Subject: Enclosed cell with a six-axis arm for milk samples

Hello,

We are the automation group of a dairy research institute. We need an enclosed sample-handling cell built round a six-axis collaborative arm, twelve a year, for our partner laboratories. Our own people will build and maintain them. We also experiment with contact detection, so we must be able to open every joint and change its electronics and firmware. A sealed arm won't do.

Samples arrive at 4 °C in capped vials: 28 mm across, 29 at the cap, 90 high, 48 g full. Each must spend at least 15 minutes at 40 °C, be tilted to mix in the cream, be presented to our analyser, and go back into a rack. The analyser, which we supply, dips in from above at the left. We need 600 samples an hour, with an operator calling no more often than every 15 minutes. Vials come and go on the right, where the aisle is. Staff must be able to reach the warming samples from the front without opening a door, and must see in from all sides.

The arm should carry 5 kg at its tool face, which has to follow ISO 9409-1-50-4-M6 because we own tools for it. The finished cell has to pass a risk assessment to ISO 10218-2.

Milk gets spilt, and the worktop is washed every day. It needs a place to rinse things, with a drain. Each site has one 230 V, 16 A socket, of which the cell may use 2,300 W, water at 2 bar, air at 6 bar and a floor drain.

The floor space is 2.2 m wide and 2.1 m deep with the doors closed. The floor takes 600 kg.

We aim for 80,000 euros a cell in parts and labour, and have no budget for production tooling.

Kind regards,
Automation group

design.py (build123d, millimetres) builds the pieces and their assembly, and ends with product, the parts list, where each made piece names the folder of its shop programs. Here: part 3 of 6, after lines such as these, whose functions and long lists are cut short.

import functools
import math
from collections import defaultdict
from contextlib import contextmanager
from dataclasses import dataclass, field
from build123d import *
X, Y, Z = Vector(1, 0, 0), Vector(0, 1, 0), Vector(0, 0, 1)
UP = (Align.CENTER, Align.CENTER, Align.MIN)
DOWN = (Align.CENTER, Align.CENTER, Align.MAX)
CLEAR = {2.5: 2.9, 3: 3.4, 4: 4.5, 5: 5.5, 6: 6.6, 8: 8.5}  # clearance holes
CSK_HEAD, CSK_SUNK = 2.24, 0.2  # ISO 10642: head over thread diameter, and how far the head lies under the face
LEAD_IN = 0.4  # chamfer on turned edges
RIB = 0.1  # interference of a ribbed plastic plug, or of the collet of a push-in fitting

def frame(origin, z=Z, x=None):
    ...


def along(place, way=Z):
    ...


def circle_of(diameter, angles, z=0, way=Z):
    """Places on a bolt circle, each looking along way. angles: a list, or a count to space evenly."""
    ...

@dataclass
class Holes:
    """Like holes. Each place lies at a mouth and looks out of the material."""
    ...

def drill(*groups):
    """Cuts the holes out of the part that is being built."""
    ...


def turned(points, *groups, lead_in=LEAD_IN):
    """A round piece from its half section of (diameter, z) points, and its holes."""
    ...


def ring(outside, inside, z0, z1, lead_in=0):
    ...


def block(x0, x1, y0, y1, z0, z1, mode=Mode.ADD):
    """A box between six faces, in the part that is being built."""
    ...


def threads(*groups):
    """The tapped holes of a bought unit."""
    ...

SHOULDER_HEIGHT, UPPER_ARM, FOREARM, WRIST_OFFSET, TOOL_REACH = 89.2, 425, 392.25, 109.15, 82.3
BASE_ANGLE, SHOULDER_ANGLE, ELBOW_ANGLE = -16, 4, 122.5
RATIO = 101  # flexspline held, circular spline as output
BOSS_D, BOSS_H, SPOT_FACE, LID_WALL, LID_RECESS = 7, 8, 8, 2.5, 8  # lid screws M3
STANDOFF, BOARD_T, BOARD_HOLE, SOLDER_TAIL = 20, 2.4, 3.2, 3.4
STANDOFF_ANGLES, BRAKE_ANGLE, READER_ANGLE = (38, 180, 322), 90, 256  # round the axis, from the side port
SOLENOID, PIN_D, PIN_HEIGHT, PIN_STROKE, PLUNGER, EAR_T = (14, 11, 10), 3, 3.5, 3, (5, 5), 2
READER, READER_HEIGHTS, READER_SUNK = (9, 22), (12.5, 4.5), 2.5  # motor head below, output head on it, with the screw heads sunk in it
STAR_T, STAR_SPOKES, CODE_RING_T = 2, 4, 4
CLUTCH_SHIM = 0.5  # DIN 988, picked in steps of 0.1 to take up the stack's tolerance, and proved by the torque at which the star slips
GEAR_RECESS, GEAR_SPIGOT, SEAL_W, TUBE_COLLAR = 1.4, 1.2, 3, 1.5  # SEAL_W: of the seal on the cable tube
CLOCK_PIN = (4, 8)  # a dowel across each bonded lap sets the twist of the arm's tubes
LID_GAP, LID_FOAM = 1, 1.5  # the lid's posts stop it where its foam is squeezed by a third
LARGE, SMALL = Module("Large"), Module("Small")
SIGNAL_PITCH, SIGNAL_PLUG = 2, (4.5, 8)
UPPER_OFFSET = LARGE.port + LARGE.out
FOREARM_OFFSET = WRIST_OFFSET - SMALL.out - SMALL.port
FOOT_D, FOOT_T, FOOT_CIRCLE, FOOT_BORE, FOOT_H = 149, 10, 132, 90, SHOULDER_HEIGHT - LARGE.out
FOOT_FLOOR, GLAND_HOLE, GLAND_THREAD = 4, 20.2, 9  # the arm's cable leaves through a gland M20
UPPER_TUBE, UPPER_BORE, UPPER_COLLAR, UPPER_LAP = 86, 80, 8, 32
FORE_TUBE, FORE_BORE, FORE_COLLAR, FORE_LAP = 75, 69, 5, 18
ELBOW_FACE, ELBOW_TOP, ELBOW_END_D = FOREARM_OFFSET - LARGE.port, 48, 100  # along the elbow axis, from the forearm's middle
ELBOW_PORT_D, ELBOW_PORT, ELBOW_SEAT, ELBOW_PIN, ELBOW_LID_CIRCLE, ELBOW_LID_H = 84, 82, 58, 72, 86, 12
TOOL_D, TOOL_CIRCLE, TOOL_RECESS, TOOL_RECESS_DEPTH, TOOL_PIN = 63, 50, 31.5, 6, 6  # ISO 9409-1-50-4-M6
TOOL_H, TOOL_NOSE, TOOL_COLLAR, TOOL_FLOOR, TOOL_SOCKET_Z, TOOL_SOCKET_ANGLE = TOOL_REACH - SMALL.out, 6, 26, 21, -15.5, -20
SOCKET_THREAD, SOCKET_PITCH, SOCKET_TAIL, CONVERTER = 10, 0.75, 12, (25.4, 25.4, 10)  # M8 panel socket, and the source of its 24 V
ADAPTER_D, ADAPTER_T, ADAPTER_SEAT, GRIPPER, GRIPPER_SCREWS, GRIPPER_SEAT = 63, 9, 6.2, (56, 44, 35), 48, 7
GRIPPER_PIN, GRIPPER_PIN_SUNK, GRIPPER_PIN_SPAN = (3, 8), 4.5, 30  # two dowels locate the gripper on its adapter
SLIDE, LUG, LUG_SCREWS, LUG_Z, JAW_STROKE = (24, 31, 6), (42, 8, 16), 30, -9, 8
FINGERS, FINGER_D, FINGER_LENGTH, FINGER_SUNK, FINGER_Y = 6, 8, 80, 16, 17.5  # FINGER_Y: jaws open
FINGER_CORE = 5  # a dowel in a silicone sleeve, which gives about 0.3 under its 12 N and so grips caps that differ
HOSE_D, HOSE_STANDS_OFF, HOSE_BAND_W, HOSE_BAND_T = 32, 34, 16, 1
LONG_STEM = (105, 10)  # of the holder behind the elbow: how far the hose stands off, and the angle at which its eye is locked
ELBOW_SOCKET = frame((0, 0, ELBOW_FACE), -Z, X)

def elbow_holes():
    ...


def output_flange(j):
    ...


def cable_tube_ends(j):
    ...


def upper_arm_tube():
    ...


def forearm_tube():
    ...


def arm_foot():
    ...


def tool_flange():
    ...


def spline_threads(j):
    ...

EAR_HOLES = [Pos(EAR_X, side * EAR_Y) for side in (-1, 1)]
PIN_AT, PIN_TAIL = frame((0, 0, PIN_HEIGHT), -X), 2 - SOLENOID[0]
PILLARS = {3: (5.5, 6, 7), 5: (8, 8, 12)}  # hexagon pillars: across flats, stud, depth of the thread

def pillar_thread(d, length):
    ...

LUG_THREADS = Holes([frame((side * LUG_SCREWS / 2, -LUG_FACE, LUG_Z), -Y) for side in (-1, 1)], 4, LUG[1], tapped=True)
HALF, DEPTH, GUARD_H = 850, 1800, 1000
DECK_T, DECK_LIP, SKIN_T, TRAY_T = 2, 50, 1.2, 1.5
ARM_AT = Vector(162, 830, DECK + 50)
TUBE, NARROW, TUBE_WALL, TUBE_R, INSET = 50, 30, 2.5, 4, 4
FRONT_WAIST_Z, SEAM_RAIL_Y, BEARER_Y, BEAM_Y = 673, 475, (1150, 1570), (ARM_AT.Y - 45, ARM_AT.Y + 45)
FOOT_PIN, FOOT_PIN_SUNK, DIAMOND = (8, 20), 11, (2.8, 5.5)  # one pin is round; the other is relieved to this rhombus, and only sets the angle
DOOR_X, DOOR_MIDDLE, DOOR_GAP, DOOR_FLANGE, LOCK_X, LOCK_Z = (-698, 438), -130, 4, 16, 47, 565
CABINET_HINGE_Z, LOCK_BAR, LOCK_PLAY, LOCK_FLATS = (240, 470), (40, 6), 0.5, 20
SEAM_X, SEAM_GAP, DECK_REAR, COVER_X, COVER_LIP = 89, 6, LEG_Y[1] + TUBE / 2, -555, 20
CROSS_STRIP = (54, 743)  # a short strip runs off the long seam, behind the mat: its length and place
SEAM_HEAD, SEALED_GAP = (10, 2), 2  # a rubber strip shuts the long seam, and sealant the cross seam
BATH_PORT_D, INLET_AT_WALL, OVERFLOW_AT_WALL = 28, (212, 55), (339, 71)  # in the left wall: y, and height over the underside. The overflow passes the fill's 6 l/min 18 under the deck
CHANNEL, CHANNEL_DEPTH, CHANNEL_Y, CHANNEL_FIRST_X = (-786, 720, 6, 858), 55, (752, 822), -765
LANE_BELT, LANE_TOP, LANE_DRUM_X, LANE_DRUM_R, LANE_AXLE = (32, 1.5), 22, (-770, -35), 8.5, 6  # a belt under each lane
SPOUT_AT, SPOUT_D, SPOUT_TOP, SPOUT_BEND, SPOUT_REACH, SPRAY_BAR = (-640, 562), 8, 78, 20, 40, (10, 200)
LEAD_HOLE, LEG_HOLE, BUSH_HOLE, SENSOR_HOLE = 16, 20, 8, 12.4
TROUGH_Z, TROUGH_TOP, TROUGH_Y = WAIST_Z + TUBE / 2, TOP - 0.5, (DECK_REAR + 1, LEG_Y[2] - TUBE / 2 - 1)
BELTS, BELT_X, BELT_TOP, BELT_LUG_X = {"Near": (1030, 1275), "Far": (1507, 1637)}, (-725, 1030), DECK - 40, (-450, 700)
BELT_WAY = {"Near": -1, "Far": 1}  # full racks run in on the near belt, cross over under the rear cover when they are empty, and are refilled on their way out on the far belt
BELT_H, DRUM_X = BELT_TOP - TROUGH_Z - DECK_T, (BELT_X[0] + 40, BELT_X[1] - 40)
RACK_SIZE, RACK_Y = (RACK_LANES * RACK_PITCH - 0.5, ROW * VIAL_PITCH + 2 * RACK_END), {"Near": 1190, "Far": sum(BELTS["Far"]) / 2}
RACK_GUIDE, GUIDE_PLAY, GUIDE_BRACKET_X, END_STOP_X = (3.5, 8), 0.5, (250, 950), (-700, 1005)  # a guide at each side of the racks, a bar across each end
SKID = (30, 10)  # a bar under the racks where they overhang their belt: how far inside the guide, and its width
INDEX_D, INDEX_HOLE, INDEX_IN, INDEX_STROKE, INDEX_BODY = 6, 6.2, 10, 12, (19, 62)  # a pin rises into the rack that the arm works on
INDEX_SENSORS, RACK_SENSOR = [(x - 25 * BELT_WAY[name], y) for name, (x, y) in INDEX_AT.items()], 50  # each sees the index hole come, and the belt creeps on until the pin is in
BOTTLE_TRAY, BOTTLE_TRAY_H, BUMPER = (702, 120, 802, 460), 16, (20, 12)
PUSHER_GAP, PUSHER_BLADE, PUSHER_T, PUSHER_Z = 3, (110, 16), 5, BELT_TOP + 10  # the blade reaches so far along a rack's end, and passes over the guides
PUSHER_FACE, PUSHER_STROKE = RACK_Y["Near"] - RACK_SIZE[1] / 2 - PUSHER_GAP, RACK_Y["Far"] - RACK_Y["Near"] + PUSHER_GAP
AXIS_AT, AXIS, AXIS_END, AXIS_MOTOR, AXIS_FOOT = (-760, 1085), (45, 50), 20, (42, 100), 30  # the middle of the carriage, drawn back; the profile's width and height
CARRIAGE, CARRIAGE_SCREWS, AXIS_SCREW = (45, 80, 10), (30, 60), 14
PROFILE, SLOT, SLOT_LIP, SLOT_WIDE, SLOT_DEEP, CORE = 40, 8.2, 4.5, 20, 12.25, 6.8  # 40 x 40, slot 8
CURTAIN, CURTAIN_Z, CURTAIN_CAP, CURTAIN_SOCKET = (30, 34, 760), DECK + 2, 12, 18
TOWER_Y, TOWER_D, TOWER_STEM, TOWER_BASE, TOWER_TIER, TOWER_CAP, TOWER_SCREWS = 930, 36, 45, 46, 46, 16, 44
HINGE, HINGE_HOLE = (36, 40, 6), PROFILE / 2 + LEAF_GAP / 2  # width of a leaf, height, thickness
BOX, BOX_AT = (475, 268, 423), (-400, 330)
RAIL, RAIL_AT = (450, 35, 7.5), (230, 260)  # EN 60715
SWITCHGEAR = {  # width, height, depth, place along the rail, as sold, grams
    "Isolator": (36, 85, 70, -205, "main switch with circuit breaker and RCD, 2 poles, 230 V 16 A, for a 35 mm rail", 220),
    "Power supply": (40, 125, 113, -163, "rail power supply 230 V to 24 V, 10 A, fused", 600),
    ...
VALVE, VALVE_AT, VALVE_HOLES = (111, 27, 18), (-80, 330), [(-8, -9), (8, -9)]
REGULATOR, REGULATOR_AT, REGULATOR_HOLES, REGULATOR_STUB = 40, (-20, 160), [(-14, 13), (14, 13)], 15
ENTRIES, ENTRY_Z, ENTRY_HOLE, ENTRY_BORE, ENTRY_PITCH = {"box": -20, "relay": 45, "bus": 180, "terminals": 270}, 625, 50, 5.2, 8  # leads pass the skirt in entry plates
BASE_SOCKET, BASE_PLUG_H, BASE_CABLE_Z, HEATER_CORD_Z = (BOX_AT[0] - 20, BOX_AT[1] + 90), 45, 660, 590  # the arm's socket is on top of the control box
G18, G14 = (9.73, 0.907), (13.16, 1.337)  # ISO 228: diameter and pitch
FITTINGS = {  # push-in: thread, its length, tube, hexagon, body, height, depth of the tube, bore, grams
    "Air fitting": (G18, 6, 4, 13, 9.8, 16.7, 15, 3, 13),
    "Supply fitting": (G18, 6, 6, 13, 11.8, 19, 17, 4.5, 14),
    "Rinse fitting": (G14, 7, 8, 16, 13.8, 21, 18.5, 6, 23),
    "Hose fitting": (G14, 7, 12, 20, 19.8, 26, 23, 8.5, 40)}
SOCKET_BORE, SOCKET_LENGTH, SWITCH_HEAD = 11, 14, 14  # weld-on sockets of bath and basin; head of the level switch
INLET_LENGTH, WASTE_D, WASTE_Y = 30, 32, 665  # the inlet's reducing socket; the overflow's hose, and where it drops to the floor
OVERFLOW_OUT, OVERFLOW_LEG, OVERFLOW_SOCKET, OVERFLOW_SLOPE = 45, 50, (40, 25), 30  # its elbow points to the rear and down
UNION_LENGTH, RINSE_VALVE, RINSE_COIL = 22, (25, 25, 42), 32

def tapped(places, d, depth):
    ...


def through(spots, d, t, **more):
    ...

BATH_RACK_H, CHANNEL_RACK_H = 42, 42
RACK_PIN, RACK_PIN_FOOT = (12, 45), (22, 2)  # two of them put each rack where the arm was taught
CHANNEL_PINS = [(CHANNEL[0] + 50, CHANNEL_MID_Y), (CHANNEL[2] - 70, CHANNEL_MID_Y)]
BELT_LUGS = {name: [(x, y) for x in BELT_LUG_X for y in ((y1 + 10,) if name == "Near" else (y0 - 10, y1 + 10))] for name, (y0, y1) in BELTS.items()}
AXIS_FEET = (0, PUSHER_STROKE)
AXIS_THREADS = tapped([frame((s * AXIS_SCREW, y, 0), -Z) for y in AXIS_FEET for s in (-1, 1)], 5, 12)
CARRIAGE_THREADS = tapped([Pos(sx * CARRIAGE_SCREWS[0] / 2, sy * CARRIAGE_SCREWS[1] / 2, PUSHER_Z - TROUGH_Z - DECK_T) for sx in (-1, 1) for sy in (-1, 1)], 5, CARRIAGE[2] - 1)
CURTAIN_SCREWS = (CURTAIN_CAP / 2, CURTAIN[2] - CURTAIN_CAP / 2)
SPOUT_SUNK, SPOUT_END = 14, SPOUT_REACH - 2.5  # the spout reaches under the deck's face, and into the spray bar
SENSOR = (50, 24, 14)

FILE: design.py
def make_door_strike():
    with BuildPart() as strike:
        Box(*SENSOR[:2], HINGE[2], align=UP)
        drill(Holes([Pos(0, 0, HINGE[2])], CLEAR[6], HINGE[2], countersink=CSK_HEAD * 6 + 2 * CSK_SUNK))
    return strike.part


def make_post_cap():
    with BuildPart() as cap:
        with BuildSketch():
            RectangleRounded(PROFILE, PROFILE, 3)
        extrude(amount=3)
        Cylinder((CORE + RIB) / 2, 10, align=DOWN)
    return cap.part


def make_curtain_housing():
    """Its back lies on x = 0, and it looks along +x."""
    with BuildPart() as housing:
        block(0, CURTAIN[0] - 2, -CURTAIN[1] / 2, CURTAIN[1] / 2, CURTAIN_CAP, CURTAIN[2] - CURTAIN_CAP)
        fillet(housing.edges().filter_by(Axis.Z), 2)
        block(2, CURTAIN[0], 4 - CURTAIN[1] / 2, CURTAIN[1] / 2 - 4, 0, CURTAIN[2], Mode.SUBTRACT)
    return housing.part


def make_curtain_window():
    """The optics behind their dark front, with both end caps and the M12 socket."""
    with BuildPart() as window:
        for z in (0, CURTAIN[2] - CURTAIN_CAP):
            block(0, CURTAIN[0], 1 - CURTAIN[1] / 2, CURTAIN[1] / 2 - 1, z, z + CURTAIN_CAP)
        block(CURTAIN[0] - 2, CURTAIN[0], 2 - CURTAIN[1] / 2, CURTAIN[1] / 2 - 2, 0, CURTAIN[2])
        block(2, CURTAIN[0], 4 - CURTAIN[1] / 2, CURTAIN[1] / 2 - 4, 0, CURTAIN[2])
        with Locations((CURTAIN_SOCKET, 0, CURTAIN[2])):
            Cylinder(6, 16, align=UP)
        mouths = [frame((CURTAIN[0], 0, z), X) for z in CURTAIN_SCREWS]
        drill(Holes(mouths, 7.5, 8), Holes(mouths, CLEAR[4], CURTAIN[0]))
    return window.part


PLUG_H = 38


def make_curtain_plug():
    return turned([(12, 0), (15, 0), (15, 14), (13, 16), (12, PLUG_H - 8), (7, PLUG_H), (0, PLUG_H), (0, 10), (12, 10)], lead_in=0)


def make_tower_stem():
    with BuildPart() as stem:
        with BuildSketch():
            SlotCenterToCenter(TOWER_SCREWS, 26)
        extrude(amount=HINGE[2])
        Cylinder(8, TOWER_STEM, align=UP)
        drill(through([(s * TOWER_SCREWS / 2, 0) for s in (-1, 1)], CLEAR[6], HINGE[2]))
    return stem.part


def make_tower_base():
    return turned([(0, 0), (TOWER_D - 10, 0), (TOWER_D, 18), (TOWER_D, TOWER_BASE), (0, TOWER_BASE)], lead_in=1)


def make_tower_tier(height=TOWER_TIER):
    return ring(TOWER_D, 0, 0, height, 1)


BELT_T, BELT_CHEEK, BELT_LUG_T = 2, 4, 5
DRUM_R = BELT_H / 2 - 5
DRUM_Z, AXLE = BELT_H - BELT_T - DRUM_R, 14


def make_belt_frame(name):
    """Cheeks, slider bed, fixed axles, side guides, skids and end stops of a bought conveyor, standing on z = 0.
    The guide toward the other belt leaves the way over the bridge open."""
    (y0, y1), middle, (wall, height) = BELTS[name], RACK_Y[name], RACK_GUIDE
    half, foot, level, top = RACK_SIZE[1] / 2 + GUIDE_PLAY, BELT_H - 6, BELT_H - 0.5, BELT_H + height
    with BuildPart() as conveyor:
        for y in (y0, y1 - BELT_CHEEK):
            block(*BELT_X, y, y + BELT_CHEEK, 0, level)
        for side, cheek in ((-1, y0 + BELT_CHEEK), (1, y1 - BELT_CHEEK)):
            inner, outer, start = middle + side * half, middle + side * (half + wall), BELT_X[0] if side == BELT_WAY[name] else COVER_X
            with BuildSketch(Plane.YZ.offset(start)):
                Polygon((inner, foot), (outer, foot), (outer, top), (inner + side * 2.5, top), (inner, top - 4), align=None)  # with a lead-in for the racks
            extrude(amount=BELT_X[1] - start, dir=X)
            for x in (start + 10, *GUIDE_BRACKET_X):
                block(x - 10, x + 10, *sorted((outer, cheek)), foot, level)
            if abs(inner - cheek) > sum(SKID):
                block(start, BELT_X[1], *sorted((inner - side * SKID[0], inner - side * sum(SKID))), foot, level)
        for x in (END_STOP_X[0] - height, END_STOP_X[1]):
            block(x, x + height, middle - half - wall, middle + half + wall, BELT_H + 1, top)
            for y in (y0, y1 - BELT_CHEEK):
                block(x, x + height, y, y + BELT_CHEEK, level, top)
        block(BELT_X[0] + 90, BELT_X[1] - 90, y0, y1, BELT_H - BELT_T - 2, BELT_H - BELT_T)
        with Locations(*[frame((x, y0, DRUM_Z), Y) for x in DRUM_X]):
            Cylinder(AXLE / 2, y1 - y0, align=UP)
        for x, y in BELT_LUGS[name]:
            block(x - 15, x + 15, y - 12, y + 12, 0, BELT_LUG_T)
        drill(through(BELT_LUGS[name], CLEAR[5], BELT_LUG_T))
    return conveyor.part


def make_drum(name):
    y0, y1 = BELTS[name]
    return ring(2 * DRUM_R, AXLE + 0.1, BELT_CHEEK + 0.1, y1 - y0 - BELT_CHEEK - 0.1, LEAD_IN)


def make_belt(name):
    y0, y1 = BELTS[name]
    with BuildPart() as belt:
        with BuildSketch(Plane(frame((sum(BELT_X) / 2, y1 - BELT_CHEEK - 1, DRUM_Z), -Y, X))):
            SlotCenterToCenter(DRUM_X[1] - DRUM_X[0], 2 * (DRUM_R + BELT_T))
            SlotCenterToCenter(DRUM_X[1] - DRUM_X[0], 2 * DRUM_R, mode=Mode.SUBTRACT)
        extrude(amount=y1 - y0 - 2 * BELT_CHEEK - 2)
    return belt.part


AXIS_TOP, AXIS_SPAN = PUSHER_Z - CARRIAGE[2] - TROUGH_Z - DECK_T, (-CARRIAGE[1] / 2 - AXIS_END, PUSHER_STROKE + CARRIAGE[1] / 2 + AXIS_END)
AXIS_SLIDER, AXIS_SLIT, AXIS_LIP = (30, 14), 12, 4  # the guide inside, and the slit over it


def make_transfer_axis():
    """A bought linear axis on two feet, with its motor at the far end. It runs along y from the middle of its carriage, and stands on z = 0."""
    (width, height), (motor, motor_length), (start, end), (slider, slider_h) = AXIS, AXIS_MOTOR, AXIS_SPAN, AXIS_SLIDER
    bottom, way = AXIS_TOP - height, (start + AXIS_END, end - AXIS_END)
    with BuildPart() as axis:
        block(-width / 2, width / 2, start, end, bottom, AXIS_TOP - 0.5)
        block(-motor / 2, motor / 2, end, end + motor_length, bottom, bottom + motor)
        for y in AXIS_FEET:
            block(-width / 2, width / 2, y - AXIS_FOOT / 2, y + AXIS_FOOT / 2, 0, bottom)
        block(-slider / 2 - 0.05, slider / 2 + 0.05, *way, AXIS_TOP - AXIS_LIP - slider_h - 0.05, AXIS_TOP - AXIS_LIP + 0.05, Mode.SUBTRACT)
        block(-AXIS_SLIT / 2 - 0.5, AXIS_SLIT / 2 + 0.5, *way, AXIS_TOP - AXIS_LIP, AXIS_TOP, Mode.SUBTRACT)
        drill(AXIS_THREADS)
    return axis.part


def make_transfer_carriage():
    (width, length, height), (slider, slider_h) = CARRIAGE, AXIS_SLIDER
    with BuildPart() as carriage:
        for across, z0, z1 in ((slider, -AXIS_LIP - slider_h, -AXIS_LIP), (AXIS_SLIT, -AXIS_LIP, 0), (width, 0, height)):
            block(-across / 2, across / 2, -length / 2, length / 2, AXIS_TOP + z0, AXIS_TOP + z1)
        drill(CARRIAGE_THREADS)
    return carriage.part


LANE_DRUM_Z, LANE_ROOM = LANE_TOP - LANE_BELT[1] - LANE_DRUM_R, LANE_BELT[0] / 2 + 0.5
LANE_FRAME_X, LANE_CHEEK_H = (CHANNEL[0] + 4, CHANNEL[2] - 10), LANE_TOP + 1


def make_lane_frame():
    """Of the bought conveyor in the channel. Its spine holds both motors, sits on the two rack pins and carries the middle of the guide."""
    front, rear = CHANNEL_Y[0] - LANE_ROOM - 3.5, CHANNEL_Y[1] + LANE_ROOM + 3.5
    bed, spine = LANE_TOP - LANE_BELT[1], CHANNEL_RACK_H - TRAY_T
    with BuildPart() as conveyor:
        block(*LANE_FRAME_X, front, rear, 0, LANE_CHEEK_H)
        block(LANE_FRAME_X[0], LANE_DRUM_X[1] - 5, CHANNEL_Y[0] + LANE_ROOM, CHANNEL_Y[1] - LANE_ROOM, 0, spine)
        for y in CHANNEL_Y:
            block(*LANE_FRAME_X, y - LANE_ROOM, y + LANE_ROOM, 0, LANE_CHEEK_H, Mode.SUBTRACT)
            block(LANE_DRUM_X[0] + 12, LANE_DRUM_X[1] - 12, y - LANE_ROOM, y + LANE_ROOM, bed - 2, bed)
        with Locations(*[frame((x, front, LANE_DRUM_Z), Y) for x in LANE_DRUM_X]):
            Cylinder(LANE_AXLE / 2, rear - front, align=UP)
        drill(through(CHANNEL_PINS, RACK_PIN[0] + 0.6, spine), through(CHANNEL_PINS, RACK_PIN_FOOT[0] + 6, RACK_PIN_FOOT[1] + 2))
    return conveyor.part


def make_lane_drum():
    return ring(2 * LANE_DRUM_R, LANE_AXLE + 0.1, 0.1 - LANE_ROOM, LANE_ROOM - 0.1, LEAD_IN)


def make_lane_belt():
    with BuildPart() as belt:
        with BuildSketch(Plane(frame((sum(LANE_DRUM_X) / 2, 0, LANE_DRUM_Z), -Y, X))):
            SlotCenterToCenter(LANE_DRUM_X[1] - LANE_DRUM_X[0], 2 * (LANE_DRUM_R + LANE_BELT[1]))
            SlotCenterToCenter(LANE_DRUM_X[1] - LANE_DRUM_X[0], 2 * LANE_DRUM_R, mode=Mode.SUBTRACT)
        extrude(amount=LANE_BELT[0] / 2, both=True)
    return belt.part


INDEX_STUD, INDEX_PLUNGER = 12, (10, 30, 50)  # the plunger's diameter and its two ends


def make_index_solenoid():
    (d, height), (plunger, low, high) = INDEX_BODY, INDEX_PLUNGER
    return turned([(0, -INDEX_STUD), (12, -INDEX_STUD), (12, 0), (d, 0), (d, height), (INDEX_D + 0.05, height), (INDEX_D + 0.05, high), (plunger + 0.05, high),
                   (plunger + 0.05, low - INDEX_STROKE), (0, low - INDEX_STROKE)], lead_in=0)


def make_index_pin():
    """Put out by its spring; the coil draws it down while the belt runs."""
    (plunger, low, high), tip = INDEX_PLUNGER, BELT_H + INDEX_IN
    return turned([(0, low), (plunger, low), (plunger, high), (INDEX_D, high), (INDEX_D, tip - 4), (INDEX_D - 3, tip), (0, tip)], lead_in=0)


def make_lock_housing():
    """A quarter-turn lock; the door's face is z = 0."""
    with BuildPart() as housing:
        with BuildSketch():
            RectangleRounded(28, 28, 4)
        extrude(amount=4)
        Cylinder(11, DOOR_FLANGE + LOCK_BAR[1] - 1, align=DOWN)
        with PolarLocations(LOCK_FLATS / 2, 2):
            Box(2, 22, 30, align=(Align.MIN, Align.CENTER, Align.MAX), mode=Mode.SUBTRACT)  # flats that keep it from turning
        Cylinder(7.05, 60, mode=Mode.SUBTRACT)
    return housing.part


CAM_Z = -DOOR_FLANGE - LOCK_BAR[1] - LOCK_PLAY


def make_lock_plug():
    with BuildPart() as plug:
        add(ring(14, 0, CAM_Z, 3))
        block(-5.5, 5.5, -1.5, 1.5, 3, 6)  # double bit
        block(-4, 4, -4, 4, CAM_Z - 3, CAM_Z)
    return plug.part


def make_lock_cam():
    with BuildPart() as cam:
        with BuildSketch(Plane.XY.offset(CAM_Z)):
            with Locations((15, 0)):
                SlotCenterToCenter(30, 18)
            Rectangle(8, 8, mode=Mode.SUBTRACT)
        extrude(amount=-3)
    return cam.part


def make_stop_body():
    return turned([(0, -47), (21, -47), (21, -13), (22, -13), (22, 0), (56, 0), (56, 1), (29.5, 1), (29.5, 11), (0, 11)])


def make_stop_head():
    return turned([(0, 11), (20, 11), (20, 20), (40, 22), (40, 33), (30, 38), (0, 39)])


def make_mains_gland():
    return turned([(9, -9), (20, -9), (20, 0), (26, 0), (26, 4), (22, 4), (22, 20), (15, 26), (9, 26)])


BASE_THREAD = tapped([Pos(*BASE_SOCKET, BOX[2])], 20, 10)


def make_base_connector():
    """The socket, with the plug of the arm's cable in it."""
    return turned([(0, 1 - BASE_THREAD.depth), (20, 1 - BASE_THREAD.depth), (20, 0), (27, 0), (27, 4), (24, 4), (24, 20), (20, 20), (20, BASE_PLUG_H - 7), (13, BASE_PLUG_H), (0, BASE_PLUG_H)])


BARB = 0.6


def make_grommet(hole, bore, wall):
    """Its barb is pushed through a wall whose face is z = 0."""
    return turned([(bore, -wall - 4), (hole - 1, -wall - 4), (hole + 2 * BARB, -wall - 1), (hole + 2 * BARB, -wall), (hole, -wall), (hole, 0), (hole + 5, 0), (hole + 5, 2), (bore, 2)])


ENTRY_BORES = [(across * ENTRY_PITCH, up * ENTRY_PITCH) for across in (-1.5, -0.5, 0.5, 1.5) for up in (-1, 0, 1)]


def make_entry_plate():
    """Each bore has a membrane that closes round its lead; these are left out"""
    blank = make_grommet(ENTRY_HOLE, 0, TRAY_T)
    with BuildPart() as plate:
        add(blank)
        drill(Holes([Pos(x, y, 2) for x, y in ENTRY_BORES], ENTRY_BORE, TRAY_T + 6))
    return plate.part


def make_seam_strip():
    with BuildPart() as strip:
        for width, z0, z1 in ((SEAM_GAP, 0, DECK_T), (SEAM_HEAD[0], DECK_T, DECK_T + SEAM_HEAD[1])):
            block(SEAM_X - width / 2, SEAM_X + width / 2, SEAM_RAIL_Y + SEALED_GAP / 2, DECK_REAR, z0, z1)
        fillet(strip.edges().filter_by(Axis.Y).group_by(Axis.Z)[-1], 0.75 * SEAM_HEAD[1])
    return strip.part


def make_cross_strip():
    (width, height), (length, y), edge = SEAM_HEAD, CROSS_STRIP, SEAM_X - SEAM_HEAD[0] / 2
    with BuildPart() as strip:
        block(edge - length, edge, y - width / 2, y + width / 2, 0, height)
        fillet(strip.edges().filter_by(Axis.X).group_by(Axis.Z)[-1], 0.75 * height)
    return strip.part


def make_seam_sealant():
    with BuildPart() as bead:
        Box(2 * (HALF - INSET), SEALED_GAP, DECK_T, align=UP)
    return bead.part


TIE_MOUNT = (24, 12, 8)


def make_tie_mount():
    with BuildPart() as mount:
        Box(*TIE_MOUNT, align=DOWN)
        with Locations((0, 0, -TIE_MOUNT[2] / 2)):
            with GridLocations(TIE_MOUNT[0] - 9, 0, 2, 1):
                Box(5, TIE_MOUNT[1], 2, mode=Mode.SUBTRACT)  # eyes for the ties
        drill(tapped([Pos()], 5, TIE_MOUNT[2]))
    return mount.part


def make_lead_bush():
    """Pressed in from below, and flush with the deck where a post stands on it."""
    return turned([(5, -DECK_T - 2), (BUSH_HOLE + 3, -DECK_T - 2), (BUSH_HOLE + 3, -DECK_T), (BUSH_HOLE + 3 * RIB, -DECK_T), (BUSH_HOLE + 3 * RIB, 0), (5, 0)])


def make_spout_union():
    grip, end = SPOUT_D - RIB, -UNION_LENGTH - 9
    return turned([(grip, 0), (18, 0), (18, -UNION_LENGTH), (G14[0], -UNION_LENGTH), (G14[0], end), (6, end), (6, DECK_T - SPOUT_SUNK), (grip, DECK_T - SPOUT_SUNK)])


def make_tube_plug():
    return turned([(0, -8), (SPRAY_BAR[0] - 2 + RIB, -8), (SPRAY_BAR[0] - 2 + RIB, 0), (SPRAY_BAR[0], 0), (SPRAY_BAR[0], 2), (0, 2)])


def hexagon(flats, z0, z1):
    """In the part that is being built."""
    with Locations((0, 0, z0)):
        add(Solid.extrude(Face(Wire.make_polygon([Vector(flats / math.sqrt(3), 0).rotate(Axis.Z, 60 * k) for k in range(6)])), Z * (z1 - z0)))


def make_level_switch():
    with BuildPart() as switch:
        add(turned([(0, -28), (6, -28), (10, -22), (10, 4), (G14[0], 4), (G14[0], SOCKET_LENGTH), (0, SOCKET_LENGTH)]))
        hexagon(19, SOCKET_LENGTH, SOCKET_LENGTH + SWITCH_HEAD)
    return switch.part


def make_weld_socket():
    return ring(20, G14[0], 0, SOCKET_LENGTH, LEAD_IN)


def make_inlet_socket():
    return turned([(BATH_PORT_D, 0), (WASTE_D, 0), (WASTE_D, 16), (20, 22), (20, INLET_LENGTH), (G14[0], INLET_LENGTH), (G14[0], 18), (BATH_PORT_D, 13)])


def make_overflow_elbow():
    """It stands on z = 0 and turns to +x, where the hose is pushed into its socket."""
    (socket, depth), mouth = OVERFLOW_SOCKET, frame((OVERFLOW_LEG, 0, OVERFLOW_OUT), X)
    cuff = turned([(BATH_PORT_D, 0), (WASTE_D, 0), (socket, 4), (socket, depth), (WASTE_D + 0.1, depth), (WASTE_D + 0.1, 4), (BATH_PORT_D, 4)])
    with BuildPart() as elbow:
        with BuildLine(Plane.XZ):
            FilletPolyline((0, 0), (0, OVERFLOW_OUT), (OVERFLOW_LEG, OVERFLOW_OUT), radius=WASTE_D)
        with BuildSketch():
            Circle(WASTE_D / 2)
            Circle(BATH_PORT_D / 2, mode=Mode.SUBTRACT)
        sweep()
        with Locations(mouth):
            add(cuff)
    return elbow.part


def make_weld_nipple():
    end = SOCKET_LENGTH + 9
    return turned([(8, 0), (18, 0), (18, SOCKET_LENGTH), (G14[0], SOCKET_LENGTH), (G14[0], end), (8, end)])


def make_fitting(name):
    """Its seat lies on z = 0, and the tube comes from +z."""
    (thread, _), length, tube, flats, body, height, depth, bore, _ = FITTINGS[name]
    with BuildPart() as fitting:
        add(turned([(0, -length), (thread, -length), (thread, 0), (body, 0), (body, height - 2.5), (body - 2, height - 2.5), (body - 2, height), (0, height)]))
        hexagon(flats, 0, 5)
        drill(Holes([Pos(0, 0, height)], tube + 0.1, depth), Holes([Pos(0, 0, height)], bore, height + length))
    return fitting.part


def make_silencer():
    with BuildPart() as silencer:
        add(turned([(0, -6), (G18[0], -6), (G18[0], 4), (8, 18), (0, 18)]))
        hexagon(12, 0, 4)
    return silencer.part


RINSE_THREADS = Holes([Pos(), frame((0, 0, -RINSE_VALVE[2]), -Z)], G14[0], 11, tapped=True, fine=G14[1])


def make_water_valve():
    with BuildPart() as valve:
        Box(*RINSE_VALVE, align=DOWN)
        with Locations(frame((RINSE_VALVE[0] / 2, 0, -RINSE_VALVE[2] / 2), X)):
            Cylinder(RINSE_VALVE[1] / 2, RINSE_COIL, align=UP)
        drill(RINSE_THREADS)
    return valve.part


def make_bumper():
    return turned([(0, 0), (BUMPER[0] - 3, 0), (BUMPER[0], BUMPER[1]), (0, BUMPER[1])])


def make_appliance(size, at, lugs, *holes):
    """The control box or the circulator: a case with a handle and four lugs."""
    with BuildPart() as box:
        with Locations(at):
            Box(*size, align=UP)
        fillet(box.edges().filter_by(Axis.Y), 6)
        with Locations((*at, size[2])):
            Box(170, 24, 45, align=UP)
            Box(120, 24, 30, align=UP, mode=Mode.SUBTRACT)
        for x, y in lugs:
            block(x - 20, x + 20, y - 12, y + 12, 0, BELT_LUG_T)
        drill(through(lugs, CLEAR[5], BELT_LUG_T), *holes)
    return box.part


def make_ring_terminal():
    with BuildPart() as terminal:
        with BuildSketch():
            Circle(4)
            Rectangle(10, 4, align=(Align.MAX, Align.CENTER))
            Circle(2.15, mode=Mode.SUBTRACT)
        extrude(amount=1)
        with Locations(frame((-8, 0, 2.5), -X)):
            Cylinder(2.5, 10, align=UP)
    return terminal.part


def make_toothed_washer():
    with BuildPart() as washer:
        with BuildSketch():
            Circle(4)
            Circle(2.15, mode=Mode.SUBTRACT)
            with PolarLocations(4, 8):
                Rectangle(1.8, 1, mode=Mode.SUBTRACT)
        extrude(amount=0.5)
    return washer.part


def make_mounting_rail():
    length, width, height = RAIL
    with BuildPart() as rail:
        block(-length / 2, length / 2, -13.5, 13.5, 0, height)
        block(-length / 2, length / 2, -width / 2, width / 2, height - 1, height)
        block(-length / 2, length / 2, -12.5, 12.5, 1, height, Mode.SUBTRACT)
        drill(through([(s * (length / 2 - 10), 0) for s in (-1, 1)], CLEAR[4], 1))
    return rail.part


def make_switchgear(name):
    width, height, depth = SWITCHGEAR[name][:3]
    with BuildPart() as unit:
        block(-width / 2, width / 2, -height / 2, height / 2, 3, 0.7 * depth)
        block(-width / 2, width / 2, -22.5, 22.5, 0.7 * depth, depth)
        block(-width, width, 0.5 - RAIL[1] / 2, RAIL[1] / 2 - 0.5, 0, RAIL[2], Mode.SUBTRACT)
        block(-width, width, -RAIL[1] / 2, RAIL[1] / 2, RAIL[2] - 1, RAIL[2], Mode.SUBTRACT)  # its clip takes the rail's lips
    return unit.part


VALVE_PORTS = {piece: [frame((x, side * VALVE[1] / 2, VALVE[2] / 2), side * Y, X) for x in xs]
               for piece, side, xs in (("Air fitting", 1, (-9.5, 9.5)), ("Supply fitting", -1, (0,)), ("Silencer", -1, (-16, 16)))}
VALVE_THREADS = Holes([port for ports in VALVE_PORTS.values() for port in ports], G18[0], 8, tapped=True, fine=G18[1])
COIL_X, COIL_TOP = (42, 68), 38.5


def make_valve():
    with BuildPart() as valve:
        block(-35, COIL_X[0], -VALVE[1] / 2, VALVE[1] / 2, 0, VALVE[2])
        drill(through(VALVE_HOLES, 3.3, VALVE[2]), VALVE_THREADS)
    return valve.part


def make_valve_coil():
    """With its plug and its nut."""
    with BuildPart() as coil:
        block(*COIL_X, -13, COIL_TOP, 0, VALVE[2])
        with Locations(frame((COIL_X[1], 0, VALVE[2] / 2), X)):
            Cylinder(7, VALVE[0] - 35 - COIL_X[1], align=UP)
    return coil.part


REGULATOR_PORTS = [frame((s * (REGULATOR / 2 + REGULATOR_STUB), 0, REGULATOR / 2), s * X) for s in (1, -1)]  # in, out

def make_regulator():
    with BuildPart() as regulator:
        Box(REGULATOR, REGULATOR, REGULATOR, align=UP)
        for way, d, length in ((Y, 28, 35), (-Y, 32, 55), (Z, 26, 12)):  # knob, bowl, gauge
            with Locations(frame((Z + way) * REGULATOR / 2, way)):
                Cylinder(d / 2, length, align=UP)
        with Locations(*REGULATOR_PORTS):
            Cylinder(6, REGULATOR_STUB, align=DOWN)
        drill(through(REGULATOR_HOLES, CLEAR[4], REGULATOR), Holes(REGULATOR_PORTS, 6.1, REGULATOR_STUB))
    return regulator.part


def make_earth_stud():
    return turned([(0, 0), (14, 0), (14, 1), (4, 1), (4, 10), (0, 10)], lead_in=0)


def make_reset_button():
    return turned([(0, -47), (21, -47), (21, -13), (22, -13), (22, 0), (29.5, 0), (29.5, 10), (23, 10), (23, 9), (0, 9)])


def make_rack_sensor():
    return ring(12, 0, -RACK_SENSOR / 2, RACK_SENSOR / 2, LEAD_IN)


MAINS_PLUG = (39.5, 53)


def make_mains_plug():
    """CEE 7/7; the cord leaves along +z."""
    with BuildPart() as plug:
        add(turned([(0, 0), (36.8, 0), (36.8, 17.5), (MAINS_PLUG[0], 17.5), (MAINS_PLUG[0], 22), (22, 46), (13, 46), (12, MAINS_PLUG[1]), (0, MAINS_PLUG[1])]))
        with GridLocations(19, 0, 2, 1):
            Cylinder(2.4, 19, align=DOWN)
    return plug.part


# ---------------------------------------------------------------- putting it together

places, bodies, joins, order, joints, couples, drives, stops, cables, pieces = defaultdict(list), defaultdict(list), [], [], [], [], [], [], [], {}
benches = [order]


def made(name, material, finish, **more):
    pieces[name] = {"folder": name.lower().replace(" ", "_"), "material": material, "finish": finish, **more}


def bought(name, sold_as, finish, material, grams, **more):
    pieces[name] = {"bought": sold_as, "finish": finish, "material": material, "grams": grams, **more}


def copy(piece, place, body="stand"):
    """Books a copy of a piece at its place, and gives its name."""
    places[piece].append(place)
    bodies[body].append(f"{piece}-{len(places[piece])}")
    return bodies[body][-1]


def step(names, way=Z, travel=150, **more):
    benches[-1].append({"put": names, "from": way, "travel": travel, **more})


def steer(names, *moves):
    """A step of several straight moves, given from the place outward."""
    benches[-1].append({"put": names, "path": list(moves)})


def fit(piece, place, body="stand", way=Z, travel=150, **joined):
    """Books a copy with its step of assembly and its joins: fit(..., glue=other)."""
    name = copy(piece, place, body)
    step([name], way, travel)
    join(name, **joined)
    return name


def join(name, **joined):
    for how, others in joined.items():
        joins.extend([name, other, how] for other in ([others] if isinstance(others, str) else others))


@contextmanager
def aside(name):
    """What is fitted within is built aside, as a group."""
    benches.append([])
    yield
    order.append({"group": name, "steps": benches.pop()})


def screws(standard, d, length, spots, body="stand", sunk=0, gear=False):
    """spots: the mouths of their holes; sunk: how far under these the heads bear.
    Gear screws are of class 12.9, the others A2-70; all that are on the arm are set with threadlocker."""
    sunk = CSK_SUNK if standard == "ISO10642" else sunk
    piece = f"{'Gear' if gear else dict(ISO4762='Cap', ISO7380='Button', ISO10642='Countersunk')[standard]} screw M{d}x{length}"
    pieces[piece] = {"bought": f"{standard} M{d}x{length}", "finish": "blackened steel" if gear else "stainless steel"}
    ways = defaultdict(list)
    for spot in spots:
        ways[tuple(round(v, 5) for v in along(spot))].append(copy(piece, spot * Pos(0, 0, -sunk), body))
    for way, names in ways.items():
        step(names, way, length + sunk + 5)


def on(place, holes):
    return [place * p for p in holes.places]


def copies(piece, shape):
    return [place * shape for place in places[piece]]


def point(body, place, at, way):
    """A point of a cable, given in the coordinates of place."""
    return [body, (place * Pos(at)).position, along(place, Vector(way).normalized())]


def backwards(points):
    return [[body, at, -way] for body, at, way in reversed(points)]


def cable(d, finish, through):
    cables.append({"d": d, "finish": finish, "through": through})


GREY, BLUE, BRIGHT = "#85878a paint", "#8fc1dc paint", "anodised aluminium"
ALUMINIUM = "aluminium 6061-T6"
HARNESS = ((-1, "red plastic"), (0, "white plastic"), (1, "black plastic"))  # 48 V, bus, return; the twisted bus pair is one wire here


def list_arm_pieces():
    for j in (LARGE, SMALL):
        n, size = j.name, lambda large, small: large if j is LARGE else small
        made(f"{n} housing", "aluminium A356", GREY)
        made(f"{n} lid", "resin", BLUE)
        for piece in ("output flange", "front flange", "motor housing"):
            made(f"{n} {piece}", ALUMINIUM, "aluminium")
        for piece in ("rotor shaft", "cable tube", "brake collar"):
            made(f"{n} {piece}", "steel C45", "blackened steel")
        made(f"{n} brake star", "spring steel", "bright steel")
        made(f"{n} gap ring", "PTFE", "light grey plastic")
        made(f"{n} drive board", "FR4", "green")
        gear = f"strain wave reducer, open hat unit {j.gear_size} with crossed roller bearing, 100 to 1, {j.rated} N m, peak {size(157, 28)} N m"
        bought(f"{n} flexspline", gear, "grey steel", "alloy steel", size(470, 155))
        bought(f"{n} circular spline", gear, "bright steel", "bearing steel", size(650, 175), threads=threads(spline_threads(j)))
        bought(f"{n} wave generator", gear, "bright steel", "bearing steel", size(198, 47))
        motor = f"frameless torque motor {j.stator_d} x {j.stack}, bore {j.rotor_bore}, 48 V, {size('fast winding, 1.4 N m at 12 A, peak 3.9 N m, 3100 rpm', '0.25 N m at 3.4 A, peak 0.7 N m, 5000 rpm')}"
        bought(f"{n} stator", motor, "copper", "laminated silicon steel and copper", size(336, 85))
        bought(f"{n} magnet rotor", motor, "nickel", "steel with neodymium magnets", size(120, 33))
        pieces[f"{n} bearing inner ring"] = pieces[f"{n} bearing outer ring"] = {"bought": f"BEARING {j.bearing}"}
        sizes = lambda spring: " x ".join(map(str, spring[:3]))
        bought(f"{n} clutch spring", f"disc spring {sizes(j.clutch)}, free height {j.clutch_free}, {j.clutch_force} N at {j.clutch_h}", "blackened steel", "spring steel", size(2.6, 0.5), flexible=True)
        bought(f"{n} clutch shim", f"shim ring {j.bearing_bore} x {j.shim_d} x {CLUTCH_SHIM}, steel, DIN 988, from a set of 0.2 to 1", "bright steel", "steel", size(1.8, 0.9))
        bought(f"{n} circlip", f"shaft circlip DIN 471 {j.bearing_bore} x {j.clip_t}, groove {j.groove_d} x {j.groove_w}", "blackened steel", "spring steel", size(1.8, 0.8))
        for ring_name, grams in (("inner", size(1.6, 0.9)), ("outer", size(1.7, 1))):
            bought(f"{n} tube bearing {ring_name} ring", f"shielded ball bearing {j.tube_bearing}, {sizes(j.tube_bearing_size)}", "bright steel", "bearing steel", grams)
        bought(f"{n} preload spring", f"wave spring washer {sizes(j.preload)}, {j.preload_force} N at {j.preload_h:g}", "bright steel", "spring steel", size(1.4, 0.45), flexible=True)
        bought(f"{n} lid gasket", f"self-adhesive foam strip 2 x {LID_FOAM}, {size(370, 240)} long", "black foam", "foam", size(0.2, 0.1))
        bought(f"{n} shaft seal", f"rotary shaft seal {j.seal_bore} x {j.seal_d} x {j.seal_w}", "black rubber", "rubber NBR", size(3, 1.2))
        bought(f"{n} tube seal", f"rotary shaft seal {j.tube_d} x {j.wave_bore} x {SEAL_W}", "black rubber", "rubber NBR", size(1.2, 0.7))
        bought(f"{n} motor encoder ring", f"optical encoder drum {2 * j.gauge - 1:g}, bore {j.bearing_bore} F8, 1024 lines", "chrome", "stainless steel", size(36, 13))
        bought(f"{n} output encoder ring", f"magnetic absolute encoder ring {2 * j.gauge - 1:g}, bore {j.tube_bearing_size[0]}, 18 bit", "dark grey plastic", "ferrite on steel", size(32, 13))
        bought(f"{n} gap band", f"flat rubber sealing band for a neck {j.neck} x {j.neck_length - 0.4:g}", "black rubber", "rubber NBR", size(6, 3))
        for piece, poles in (("harness connector", 4), ("motor connector", 3)):
            bought(f"{n} {piece}", f"wire-to-board socket with coded single plugs, {poles} poles, pitch {j.power_pitch}, {j.power_amps} A", "white plastic", "PA6", size(5, 1.5))
    bought("Brake connector", "keyed wire-to-board socket with plug, 2 poles, pitch 2, 2 A", "white plastic", "PA6", 0.3)
    bought("Encoder connector", "keyed wire-to-board socket with plug, 4 poles, pitch 2, 2 A", "white plastic", "PA6", 0.5)
    solenoid = f"locking solenoid 96 ohm, pull 1 N at 48 V for 0.1 s, holds at 1.5 W, spring 0.5 N, hardened pin {PIN_D}, stroke {PIN_STROKE}"
    bought("Brake solenoid", solenoid, "zinc steel", "steel and copper", 10)
    bought("Brake pin", solenoid, "bright steel", "hardened steel", 1.1)
    bought("Motor encoder head", "optical encoder read head 5 V, A and B", "black plastic", "PBT", 3)
    bought("Output encoder head", "magnetic absolute encoder read head 5 V, SSI", "blue plastic", "PBT", 2)
    bought("Standoff", f"board pillar M3, {STANDOFF} long, with a stud of {PILLARS[3][1]}", "brass", "brass", 4, threads=[*threads(pillar_thread(3, STANDOFF)), male(3, 0, -PILLARS[3][1])])
    bought("Tool socket", "circular connector M8 A, 8 pins, panel, front mount, 30 V, 1.5 A", "nickel", "brass", 6, threads=[male(SOCKET_THREAD, 0, -SOCKET_TAIL, SOCKET_PITCH)])
    bought("Tool converter", "potted DC converter 48 V to 24 V, 0.6 A, short-circuit proof", "black plastic", "epoxy", 15)
    made("Elbow casting", "aluminium A356", GREY)
    made("Elbow lid", "resin", BLUE)
    bought("Elbow lid gasket", f"self-adhesive foam strip 2 x {LID_FOAM}, 310 long", "black foam", "foam", 0.15)
    for piece in ("Arm foot", "Upper arm tube", "Upper tube end", "Forearm tube", "Forearm tube end", "Tool flange", "Gripper adapter", "Gripper jaw"):
        made(piece, ALUMINIUM, BRIGHT)
    gripper = f"parallel gripper with air cylinder and rack set, 70 N at 6 bar, stroke 2 x {JAW_STROKE}, spring keeps the grip"
    bought("Gripper body", gripper, "aluminium", "aluminium", 260)
    for piece in ("Front base jaw", "Rear base jaw"):
        bought(piece, gripper, "bright steel", "hardened steel", 55, threads=threads(LUG_THREADS))
    pieces["Finger"] = {"bought": f"ISO2338 {FINGER_CORE}x{FINGER_LENGTH}", "finish": "stainless steel"}
    bought("Finger sleeve", f"food-grade silicone tube {FINGER_D} x {FINGER_CORE}, 50 Shore A, {FINGER_LENGTH - FINGER_SUNK} long", "#a9abab rubber", "silicone", 2.3)
    for piece, (d, length) in (("Clock pin", CLOCK_PIN), ("Gripper pin", GRIPPER_PIN)):
        pieces[piece] = {"bought": f"ISO2338 {d}x{length}", "finish": "stainless steel"}
    bought("Arm gland", "cord gland M20 x 1.5 for a 9 mm cord", "nickel", "brass", 35, threads=[male(20, 0, -GLAND_THREAD)])
    pieces["Tool pin"] = {"bought": f"ISO2338 {TOOL_PIN}x12"}
    pieces["Foot pin"] = {"bought": f"ISO2338 {FOOT_PIN[0]}x{FOOT_PIN[1]}"}
    bought("Diamond pin", f"relieved locating pin {FOOT_PIN[0]} x {FOOT_PIN[1]}, head g6 with lands of 1.6, shank m6", "bright steel", "hardened steel", 6)
    for piece, d in (("Upper arm hose holder", UPPER_TUBE), ("Forearm hose holder", FORE_TUBE), ("Tool hose holder", ADAPTER_D)):
        bought(piece, f"hose holder {HOSE_D} with band clamp {d}", "dark grey plastic", "PA6 and stainless steel", round(0.6 * d))
    bought("Long hose holder", f"hose holder {HOSE_D} with band clamp {FORE_TUBE}, stand-off {LONG_STEM[0]}, lockable swivel eye", "dark grey plastic", "PA6 and stainless steel", 72)


def bow(body, place, x0, x1, z, y=0):
    """Half a turn of wire over the board, from x0 up and down again at x1."""
    return [point(body, place, (x0, y, z), Z), point(body, place, ((x0 + x1) / 2, y, z + abs(x1 - x0) / 2), (x1 - x0, 0, 0)), point(body, place, (x1, y, z), -Z)]


class Joint:
    """One joint module. at: its housing; socket: the face that takes its output; link, driven: the bodies of these two."""

    def __init__(self, name, j, at, link, socket, driven, angle):
        self.name, self.j, self.at, self.link, self.socket, self.driven, self.angle = name, j, at, link, socket, driven, angle
        self.out, self.rotor, self.port = socket * Pos(0, 0, j.out), f"{name} rotor", at * j.port_face

    def build(self, inboard):
        """The module, built aside. inboard: its output sits on the link nearer to the foot."""
        j, n, at, out, link, driven, rotor = self.j, self.j.name, self.at, self.out, self.link, self.driven, self.rotor
        up, catch = along(at), f"{self.name} brake pin"
        with aside(f"{self.name} stator"):
            motor_case = fit(f"{n} motor housing", at, link, up)
            stator = fit(f"{n} stator", at, link, -up, glue=motor_case)
            fit(f"{n} preload spring", at * Pos(0, 0, j.rear_z + j.bearing_w), link, -up)
        with aside(rotor):
            shaft = fit(f"{n} rotor shaft", at, rotor, up)
            magnets = fit(f"{n} magnet rotor", at, rotor, -up, glue=shaft)
            races = []
            for z, way in ((j.front_z, -up), (j.rear_z, up)):
                inner, outer = copy(f"{n} bearing inner ring", at * Pos(0, 0, z), rotor), copy(f"{n} bearing outer ring", at * Pos(0, 0, z), link)
                step([inner, outer], way)
                join(inner, press=shaft)
                races.append(outer)
        with aside(f"{self.name} front flange"):
            flange = fit(f"{n} front flange", at, link, up)
            fit(f"{n} shaft seal", at * Pos(0, 0, j.ring_z1 + 0.5), link, -up, press=flange)
        with aside(f"{self.name} output"):
            output = fit(f"{n} output flange", out, driven, up)
            tube = fit(f"{n} cable tube", out, driven, -up, press=output)
        with aside(f"{self.name} board"):
            place = at * Pos(0, 0, j.board_z)
            board = fit(f"{n} drive board", place, link, up)
            kinds = {"inner": f"{n} harness", "outer": f"{n} harness", "motor": f"{n} motor", "brake": "Brake"}
            for plug in j.plugs:
                fit(f"{kinds.get(plug, 'Encoder')} connector", place * j.plug_place(plug), link, up, 30, solder=board)
        with aside(self.name):
            self.housing = fit(f"{n} housing", at, link, up)
            for part in (f"{self.name} stator", rotor, f"{self.name} front flange"):
                step([f"@{part}"], -up, 200)
            join(races[0], press=flange)  # the rear one floats against its spring
            flexspline, spline, wave = copy(f"{n} flexspline", at, link), copy(f"{n} circular spline", out, driven), copy(f"{n} wave generator", at, rotor)
            step([flexspline, spline, wave], -up)
            join(wave, press=shaft)
            fit(f"{n} tube seal", at * Pos(0, 0, j.wave_z0 - SEAL_W - 0.4), rotor, -up, press=wave)
            screws("ISO4762", j.m, j.gear_screw, on(at, j.gear_holes(j.ring_z0, 0)), link, gear=True)
            step([f"@{self.name} output"], -up, 200)
            screws("ISO4762", j.m, j.spline_screw, on(out, output_flange(j)[1]), driven, gear=True)
            fit(f"{n} gap ring", out, driven, -up)
            fit(f"{n} brake collar", at, rotor, up)
            fit(f"{n} clutch spring", at * frame((0, 0, j.star_z), -Z), rotor, up)
            star = fit(f"{n} brake star", at * Rot(0, 0, BRAKE_ANGLE) * Pos(0, 0, j.star_z), f"{self.name} brake star", up)
            clutch = fit(f"{n} clutch spring", at * Pos(0, 0, j.star_z + STAR_T), rotor, up)
            fit(f"{n} clutch shim", at * Pos(0, 0, j.shim_z), rotor, up)
            fit(f"{n} circlip", at * Pos(0, 0, j.code_z - j.clip_t), rotor, up, snap=shaft)  # set while a press holds the springs down
            fit(f"{n} motor encoder ring", at * Pos(0, 0, j.code_z), rotor, up, glue=shaft)  # medium-strength retaining compound
            seat = Pos(0, 0, j.shaft_top - j.tube_bearing_size[2])
            inner, outer = copy(f"{n} tube bearing inner ring", out * seat, driven), copy(f"{n} tube bearing outer ring", at * seat, rotor)
            step([inner, outer], up)
            join(inner, press=tube)
            fit(f"{n} output encoder ring", out * Pos(0, 0, j.shaft_top), driven, up, press=tube)  # both rings come off with a puller
            brake, reader = at * j.station(BRAKE_ANGLE), at * j.station(READER_ANGLE)
            solenoid, pin = copy("Brake solenoid", brake, link), copy("Brake pin", brake * PIN_AT, catch)
            step([solenoid, pin], up)
            screws("ISO4762", 2.5, 8, [brake * Pos(0, 0, EAR_T) * p for p in EAR_HOLES], link)
            fit("Motor encoder head", reader, link, up)
            fit("Output encoder head", reader * Pos(0, 0, READER_HEIGHTS[0]), link, up)
            screws("ISO4762", 2.5, 20, [reader * Pos(0, 0, sum(READER_HEIGHTS)) * p for p in EAR_HOLES], link, sunk=READER_SUNK)
            posts = [at * p for p in circle_of(j.standoff_circle, STANDOFF_ANGLES, j.deck_z)]
            step([copy("Standoff", p, link) for p in posts], up)
            step([f"@{self.name} board"], up)
            screws("ISO7380", 3, 6, [p * Pos(0, 0, STANDOFF + BOARD_T) for p in posts], link)
        axis = {"type": "hinge", "at": at.position, "axis": up}
        joints.append({"name": self.name, "on": driven if inboard else link, "moves": link if inboard else driven, **axis, "range": [-360 - self.angle, 360 - self.angle]})
        joints.append({"name": rotor, "on": link, "moves": rotor, **axis})
        joints.append({"name": f"{self.name} brake star", "on": rotor, "moves": f"{self.name} brake star", **axis, "holds_by": [clutch, star]})
        couples.append({"follows": rotor, "drive": self.name, "ratio": -RATIO if inboard else RATIO, "between": [wave, flexspline if inboard else spline], "unit": True})
        drives.append({"joint": self.name, "by": [stator, magnets], "rated": j.rated, "peak": j.peak, "speed": 180, "brake": True})
        joints.append({"name": catch, "type": "slide", "on": link, "moves": catch, "at": (brake * PIN_AT).position, "axis": along(brake * PIN_AT), "range": [0, PIN_STROKE],
                       "holds_by": [solenoid, pin]})  # the coil holds it in, and its spring out
        stops.extend({"joint": catch, "at": end, "between": [pin, solenoid]} for end in (0, PIN_STROKE))
        self.wire()

    def couple(self):
        """The radial screws of the output, and the band over them."""
        couple(self.j, self.socket, self.driven, band=True)

    def close(self):
        j = self.j
        fit(f"{j.name} lid gasket", self.at, self.link, along(self.at), glue=self.housing)
        fit(f"{j.name} lid", self.at, self.link, along(self.at))
        for angle, length in j.lid_screws.items():
            screws("ISO4762", 3, length, [self.at * circle_of(j.lid_circle, [angle], j.top)[0]], self.link, sunk=LID_RECESS)

    def wire(self):
        """Motor, brake and encoder leads rise past the edge of the board and plug in from above."""
        j, link, top = self.j, self.link, self.j.board_z + BOARD_T
        radius, angle, _ = j.plugs["motor"]
        for k, colour in ((-1, "yellow"), (0, "blue"), (1, "brown")):
            side, y = self.at * Rot(0, 0, angle), k * (j.phase_wire + 0.3)
            cable(j.phase_wire, f"{colour} plastic", [point(link, side, (j.lead_r, y, j.stack_z + j.stack + j.winding), Z), point(link, side, (j.lead_r, y, j.deck_z), Z),
                                                      point(link, side, (j.riser_r - 0.5, y, j.board_z), Z), *bow(link, side, j.riser_r - 0.5, radius, top + j.power_plug[1], y)])
        starts = {"brake": (SOLENOID[0] / 3, SOLENOID[2] + 0.8), "motor encoder": (READER[0] - 1, READER_HEIGHTS[0] / 2), "output encoder": (READER[0], sum(READER_HEIGHTS) - 2.5)}
        for plug, (x, z) in starts.items():
            radius, angle, _ = j.plugs[plug]
            side, z = self.at * Rot(0, 0, angle), j.deck_z + z
            for y, colour in ((-SIGNAL_PITCH / 2, "orange"), (SIGNAL_PITCH / 2, "black")) if plug == "brake" else ((0, "grey"),):
                cable(j.signal_wire, f"{colour} plastic", [point(link, side, (j.gauge + x, y, z), X), point(link, side, (j.riser_r - 5.5, y, z), X),
                                                           point(link, side, (j.riser_r, y, z + 5.5), Z), *bow(link, side, j.riser_r, radius, top + SIGNAL_PLUG[1], y)])

    def to_output(self, y):
        """A harness wire from the inner plug down the cable tube; it twists with the joint."""
        j = self.j
        return [*bow(self.link, self.at, -j.plugs["inner"][0], 0, j.board_z + BOARD_T + j.power_plug[1], y), point(self.link, self.at, (0, y, j.board_z), -Z),
                point(self.driven, self.out, (0, y, cable_tube_ends(j)[0]), -Z)]

    def to_port(self, y):
        """A harness wire from the outer plug, down beside the motor and out of the side port."""
        j, bend = self.j, self.j.port - self.j.riser_r - 6
        return [*bow(self.link, self.at, j.plugs["outer"][0], j.riser_r, j.board_z + BOARD_T + j.power_plug[1], y),
                point(self.link, self.at, (j.riser_r, y, bend), -Z), point(self.link, self.at, (j.riser_r + bend, y, 0), X)]


def couple(j, socket, body, band):
    screws("ISO10642", j.m, j.radial_length, j.radial(j.neck, socket), body)
    if band:
        benches[-1].append({"put": [copy(f"{j.name} gap band", socket, body)], "in_place": "opened"})  # parked on the barrel beforehand, and stretched over the neck


def clock_pin(mouth, body, carrier):
    """Pressed in before the bond sets."""
    fit("Clock pin", mouth * Pos(0, 0, -CLOCK_PIN[1] - 0.2), body, along(mouth), 20, press=carrier)


FOOT = Pos(ARM_AT)
TURRET = FOOT * Rot(0, 0, BASE_ANGLE) * Pos(0, 0, SHOULDER_HEIGHT)
UPPER = TURRET * Rot(0, -SHOULDER_ANGLE, 0)
FORE = UPPER * Pos(0, 0, UPPER_ARM) * Rot(0, -ELBOW_ANGLE, 0)
WRIST = FORE * Pos(0, 0, FOREARM) * Rot(0, SHOULDER_ANGLE + ELBOW_ANGLE, 0)
HAND = WRIST * Pos(-SMALL.out - SMALL.port, -WRIST_OFFSET, 0)
TOOL = HAND * Rot(0, 0, -BASE_ANGLE) * Pos(0, 0, -SMALL.out)
TOOL_INSIDE = TOOL * Rot(0, 0, TOOL_SOCKET_ANGLE)
GRIP = TOOL * Pos(0, 0, -TOOL_H - ADAPTER_T - GRIPPER[2])
ELBOW = FORE * frame((0, -FOREARM_OFFSET, 0), Y, Z)
UPPER_HOLDERS = [UPPER * Pos(0, -UPPER_OFFSET, z) for z in (90, UPPER_ARM - 90)]
FORE_HOLDERS = [FORE * Pos(0, -FOREARM_OFFSET, z) * Rot(0, 0, turn) for z, turn in ((100, 55), (FOREARM - 64, 0))]
TOOL_HOLDER = TOOL * Pos(0, 0, -TOOL_H - ADAPTER_T / 2) * Rot(0, 0, 90)


def build_arm():
    cases = [TURRET * Rot(0, 0, -90), UPPER * frame((0, -UPPER_OFFSET, 0), -Y, Z), UPPER * frame((0, -UPPER_OFFSET, UPPER_ARM), -Y, -Z),
             FORE * frame((0, -FOREARM_OFFSET, FOREARM), Y, -Z), WRIST * frame((0, -WRIST_OFFSET, 0), X, Y), HAND]
    base = Joint("base", LARGE, cases[0], "shoulder", FOOT * Pos(0, 0, FOOT_H), "stand", BASE_ANGLE)
    shoulder = Joint("shoulder", LARGE, cases[1], "upper arm", base.port, "shoulder", SHOULDER_ANGLE - 90)
    elbow = Joint("elbow", LARGE, cases[2], "upper arm", ELBOW * ELBOW_SOCKET, "forearm", ELBOW_ANGLE)
    wrist_3 = Joint("wrist 3", SMALL, cases[5], "wrist 2", TOOL, "hand", -BASE_ANGLE)
    wrist_2 = Joint("wrist 2", SMALL, cases[4], "wrist 1", wrist_3.port, "wrist 2", -90)
    wrist_1 = Joint("wrist 1", SMALL, cases[3], "forearm", wrist_2.port, "wrist 1", SHOULDER_ANGLE + ELBOW_ANGLE)
    modules = [base, shoulder, elbow, wrist_1, wrist_2, wrist_3]
    for module in modules:
        module.build(inboard=module in (base, shoulder))

    rising, reaching = along(UPPER), along(FORE)
    with aside("upper arm tube"):
        at, ways = shoulder.port * Pos(0, 0, UPPER_COLLAR), (-rising, rising)
        tube = fit("Upper arm tube", at, "upper arm", rising)
        for holder, way in zip(UPPER_HOLDERS, ways):
            fit("Upper arm hose holder", holder, "upper arm", way, clamp=tube)
        for port, way, mouth in zip((shoulder.port, elbow.port), ways, on(at, upper_arm_tube()[1])):
            fit("Upper tube end", port, "upper arm", way, glue=tube)
            clock_pin(mouth, "upper arm", tube)
    with aside("forearm"):
        at = ELBOW * frame((ELBOW_SEAT, 0, 0), X, Z)
        casting = fit("Elbow casting", ELBOW, "forearm", reaching)
        tube = fit("Forearm tube", at, "forearm", reaching, glue=casting)
        clock_pin(on(ELBOW, elbow_holes()[2])[0], "forearm", casting)
        fit("Forearm tube end", wrist_1.port, "forearm", reaching, glue=tube)
        clock_pin(on(at, forearm_tube()[1])[0], "forearm", tube)
        for piece, holder in zip(("Long hose holder", "Forearm hose holder"), FORE_HOLDERS):
            fit(piece, holder, "forearm", reaching, 300, clamp=tube)
    with aside("tool flange"):
        flange = fit("Tool flange", TOOL, "hand")
        socket = on(TOOL, tool_flange()[4])[0]
        fit("Tool socket", socket, "hand", along(socket), 30)
        fit("Tool converter", TOOL_INSIDE * Pos(0, 0, -TOOL_FLOOR), "hand", glue=flange)

    with aside("arm foot"):  # its cable stays on the arm: the plug is fed down the column, to the control box
        fit("Arm foot", FOOT)
        fit("Arm gland", FOOT * Rot(180, 0, 0), way=-Z, travel=30)
        fit("Gland nut", FOOT * Pos(0, 0, FOOT_FLOOR), travel=30)
    step(["@arm foot"], Z, 40)
    screws("ISO4762", 8, 20, on(FOOT, arm_foot()[1]))
    for module in (base, shoulder):
        step([f"@{module.name}"], along(module.at), 60)
        module.couple()
    step(["@upper arm tube"], rising, 60)
    couple(LARGE, shoulder.port, "upper arm", band=False)
    step(["@elbow"], rising, 60)
    couple(LARGE, elbow.port, "upper arm", band=False)
    step(["@forearm"], -along(elbow.at), 60)
    elbow.couple()
    step(["@wrist 1"], reaching, 60)
    couple(SMALL, wrist_1.port, "forearm", band=True)
    for module, outer in ((wrist_1, "wrist 2"), (wrist_2, "wrist 3"), (wrist_3, "tool flange")):
        step([f"@{outer}"], -along(module.at), 40)
        module.couple()
    for module in modules:
        module.close()
    fit("Elbow lid gasket", ELBOW, "forearm", along(ELBOW), glue=casting)
    fit("Elbow lid", ELBOW, "forearm", along(ELBOW))
    screws("ISO4762", 3, 12, [ELBOW * p for p in circle_of(ELBOW_LID_CIRCLE, 3, ELBOW_TOP + ELBOW_LID_H)], "forearm", sunk=LID_RECESS)

    for k, colour in HARNESS:
        y = k * (LARGE.wire + 0.4)
        cable(LARGE.wire, colour, [*base.to_output(y), point("stand", FOOT, (0, k * LARGE.wire, GLAND_THREAD), -Z)])
        cable(LARGE.wire, colour, [*base.to_port(y), *backwards(shoulder.to_output(-y))])
        cable(LARGE.wire, colour, [*shoulder.to_port(y), *backwards(elbow.to_port(-y))])
        y = k * (SMALL.wire + 0.4)
        cable(SMALL.wire, colour, [*elbow.to_output(y), point("forearm", ELBOW, (0, -y, -30), Z), point("forearm", ELBOW, (30, -y, 0), X), *backwards(wrist_1.to_port(y))])
        for inner, outer in ((wrist_1, wrist_2), (wrist_2, wrist_3)):
            cable(SMALL.wire, colour, [*inner.to_output(y), *backwards(outer.to_port(-y))])
        inside = lambda x, z, way: point("hand", TOOL_INSIDE, (x, y, z), way)
        lid, tail = CONVERTER[2] - TOOL_FLOOR, inside((SMALL.barrel - 1) / 2 - SOCKET_TAIL, TOOL_SOCKET_Z, X)
        if k:
            cable(SMALL.wire, colour, [*wrist_3.to_output(y), inside(0, lid, -Z)])
            cable(SMALL.wire, colour, [inside(CONVERTER[0] / 2, TOOL_SOCKET_Z, X), tail])
        else:
            cable(SMALL.wire, colour, [*wrist_3.to_output(y), inside(7.5, lid + 1.5, X), inside(13, lid + 1.5, X), tail])
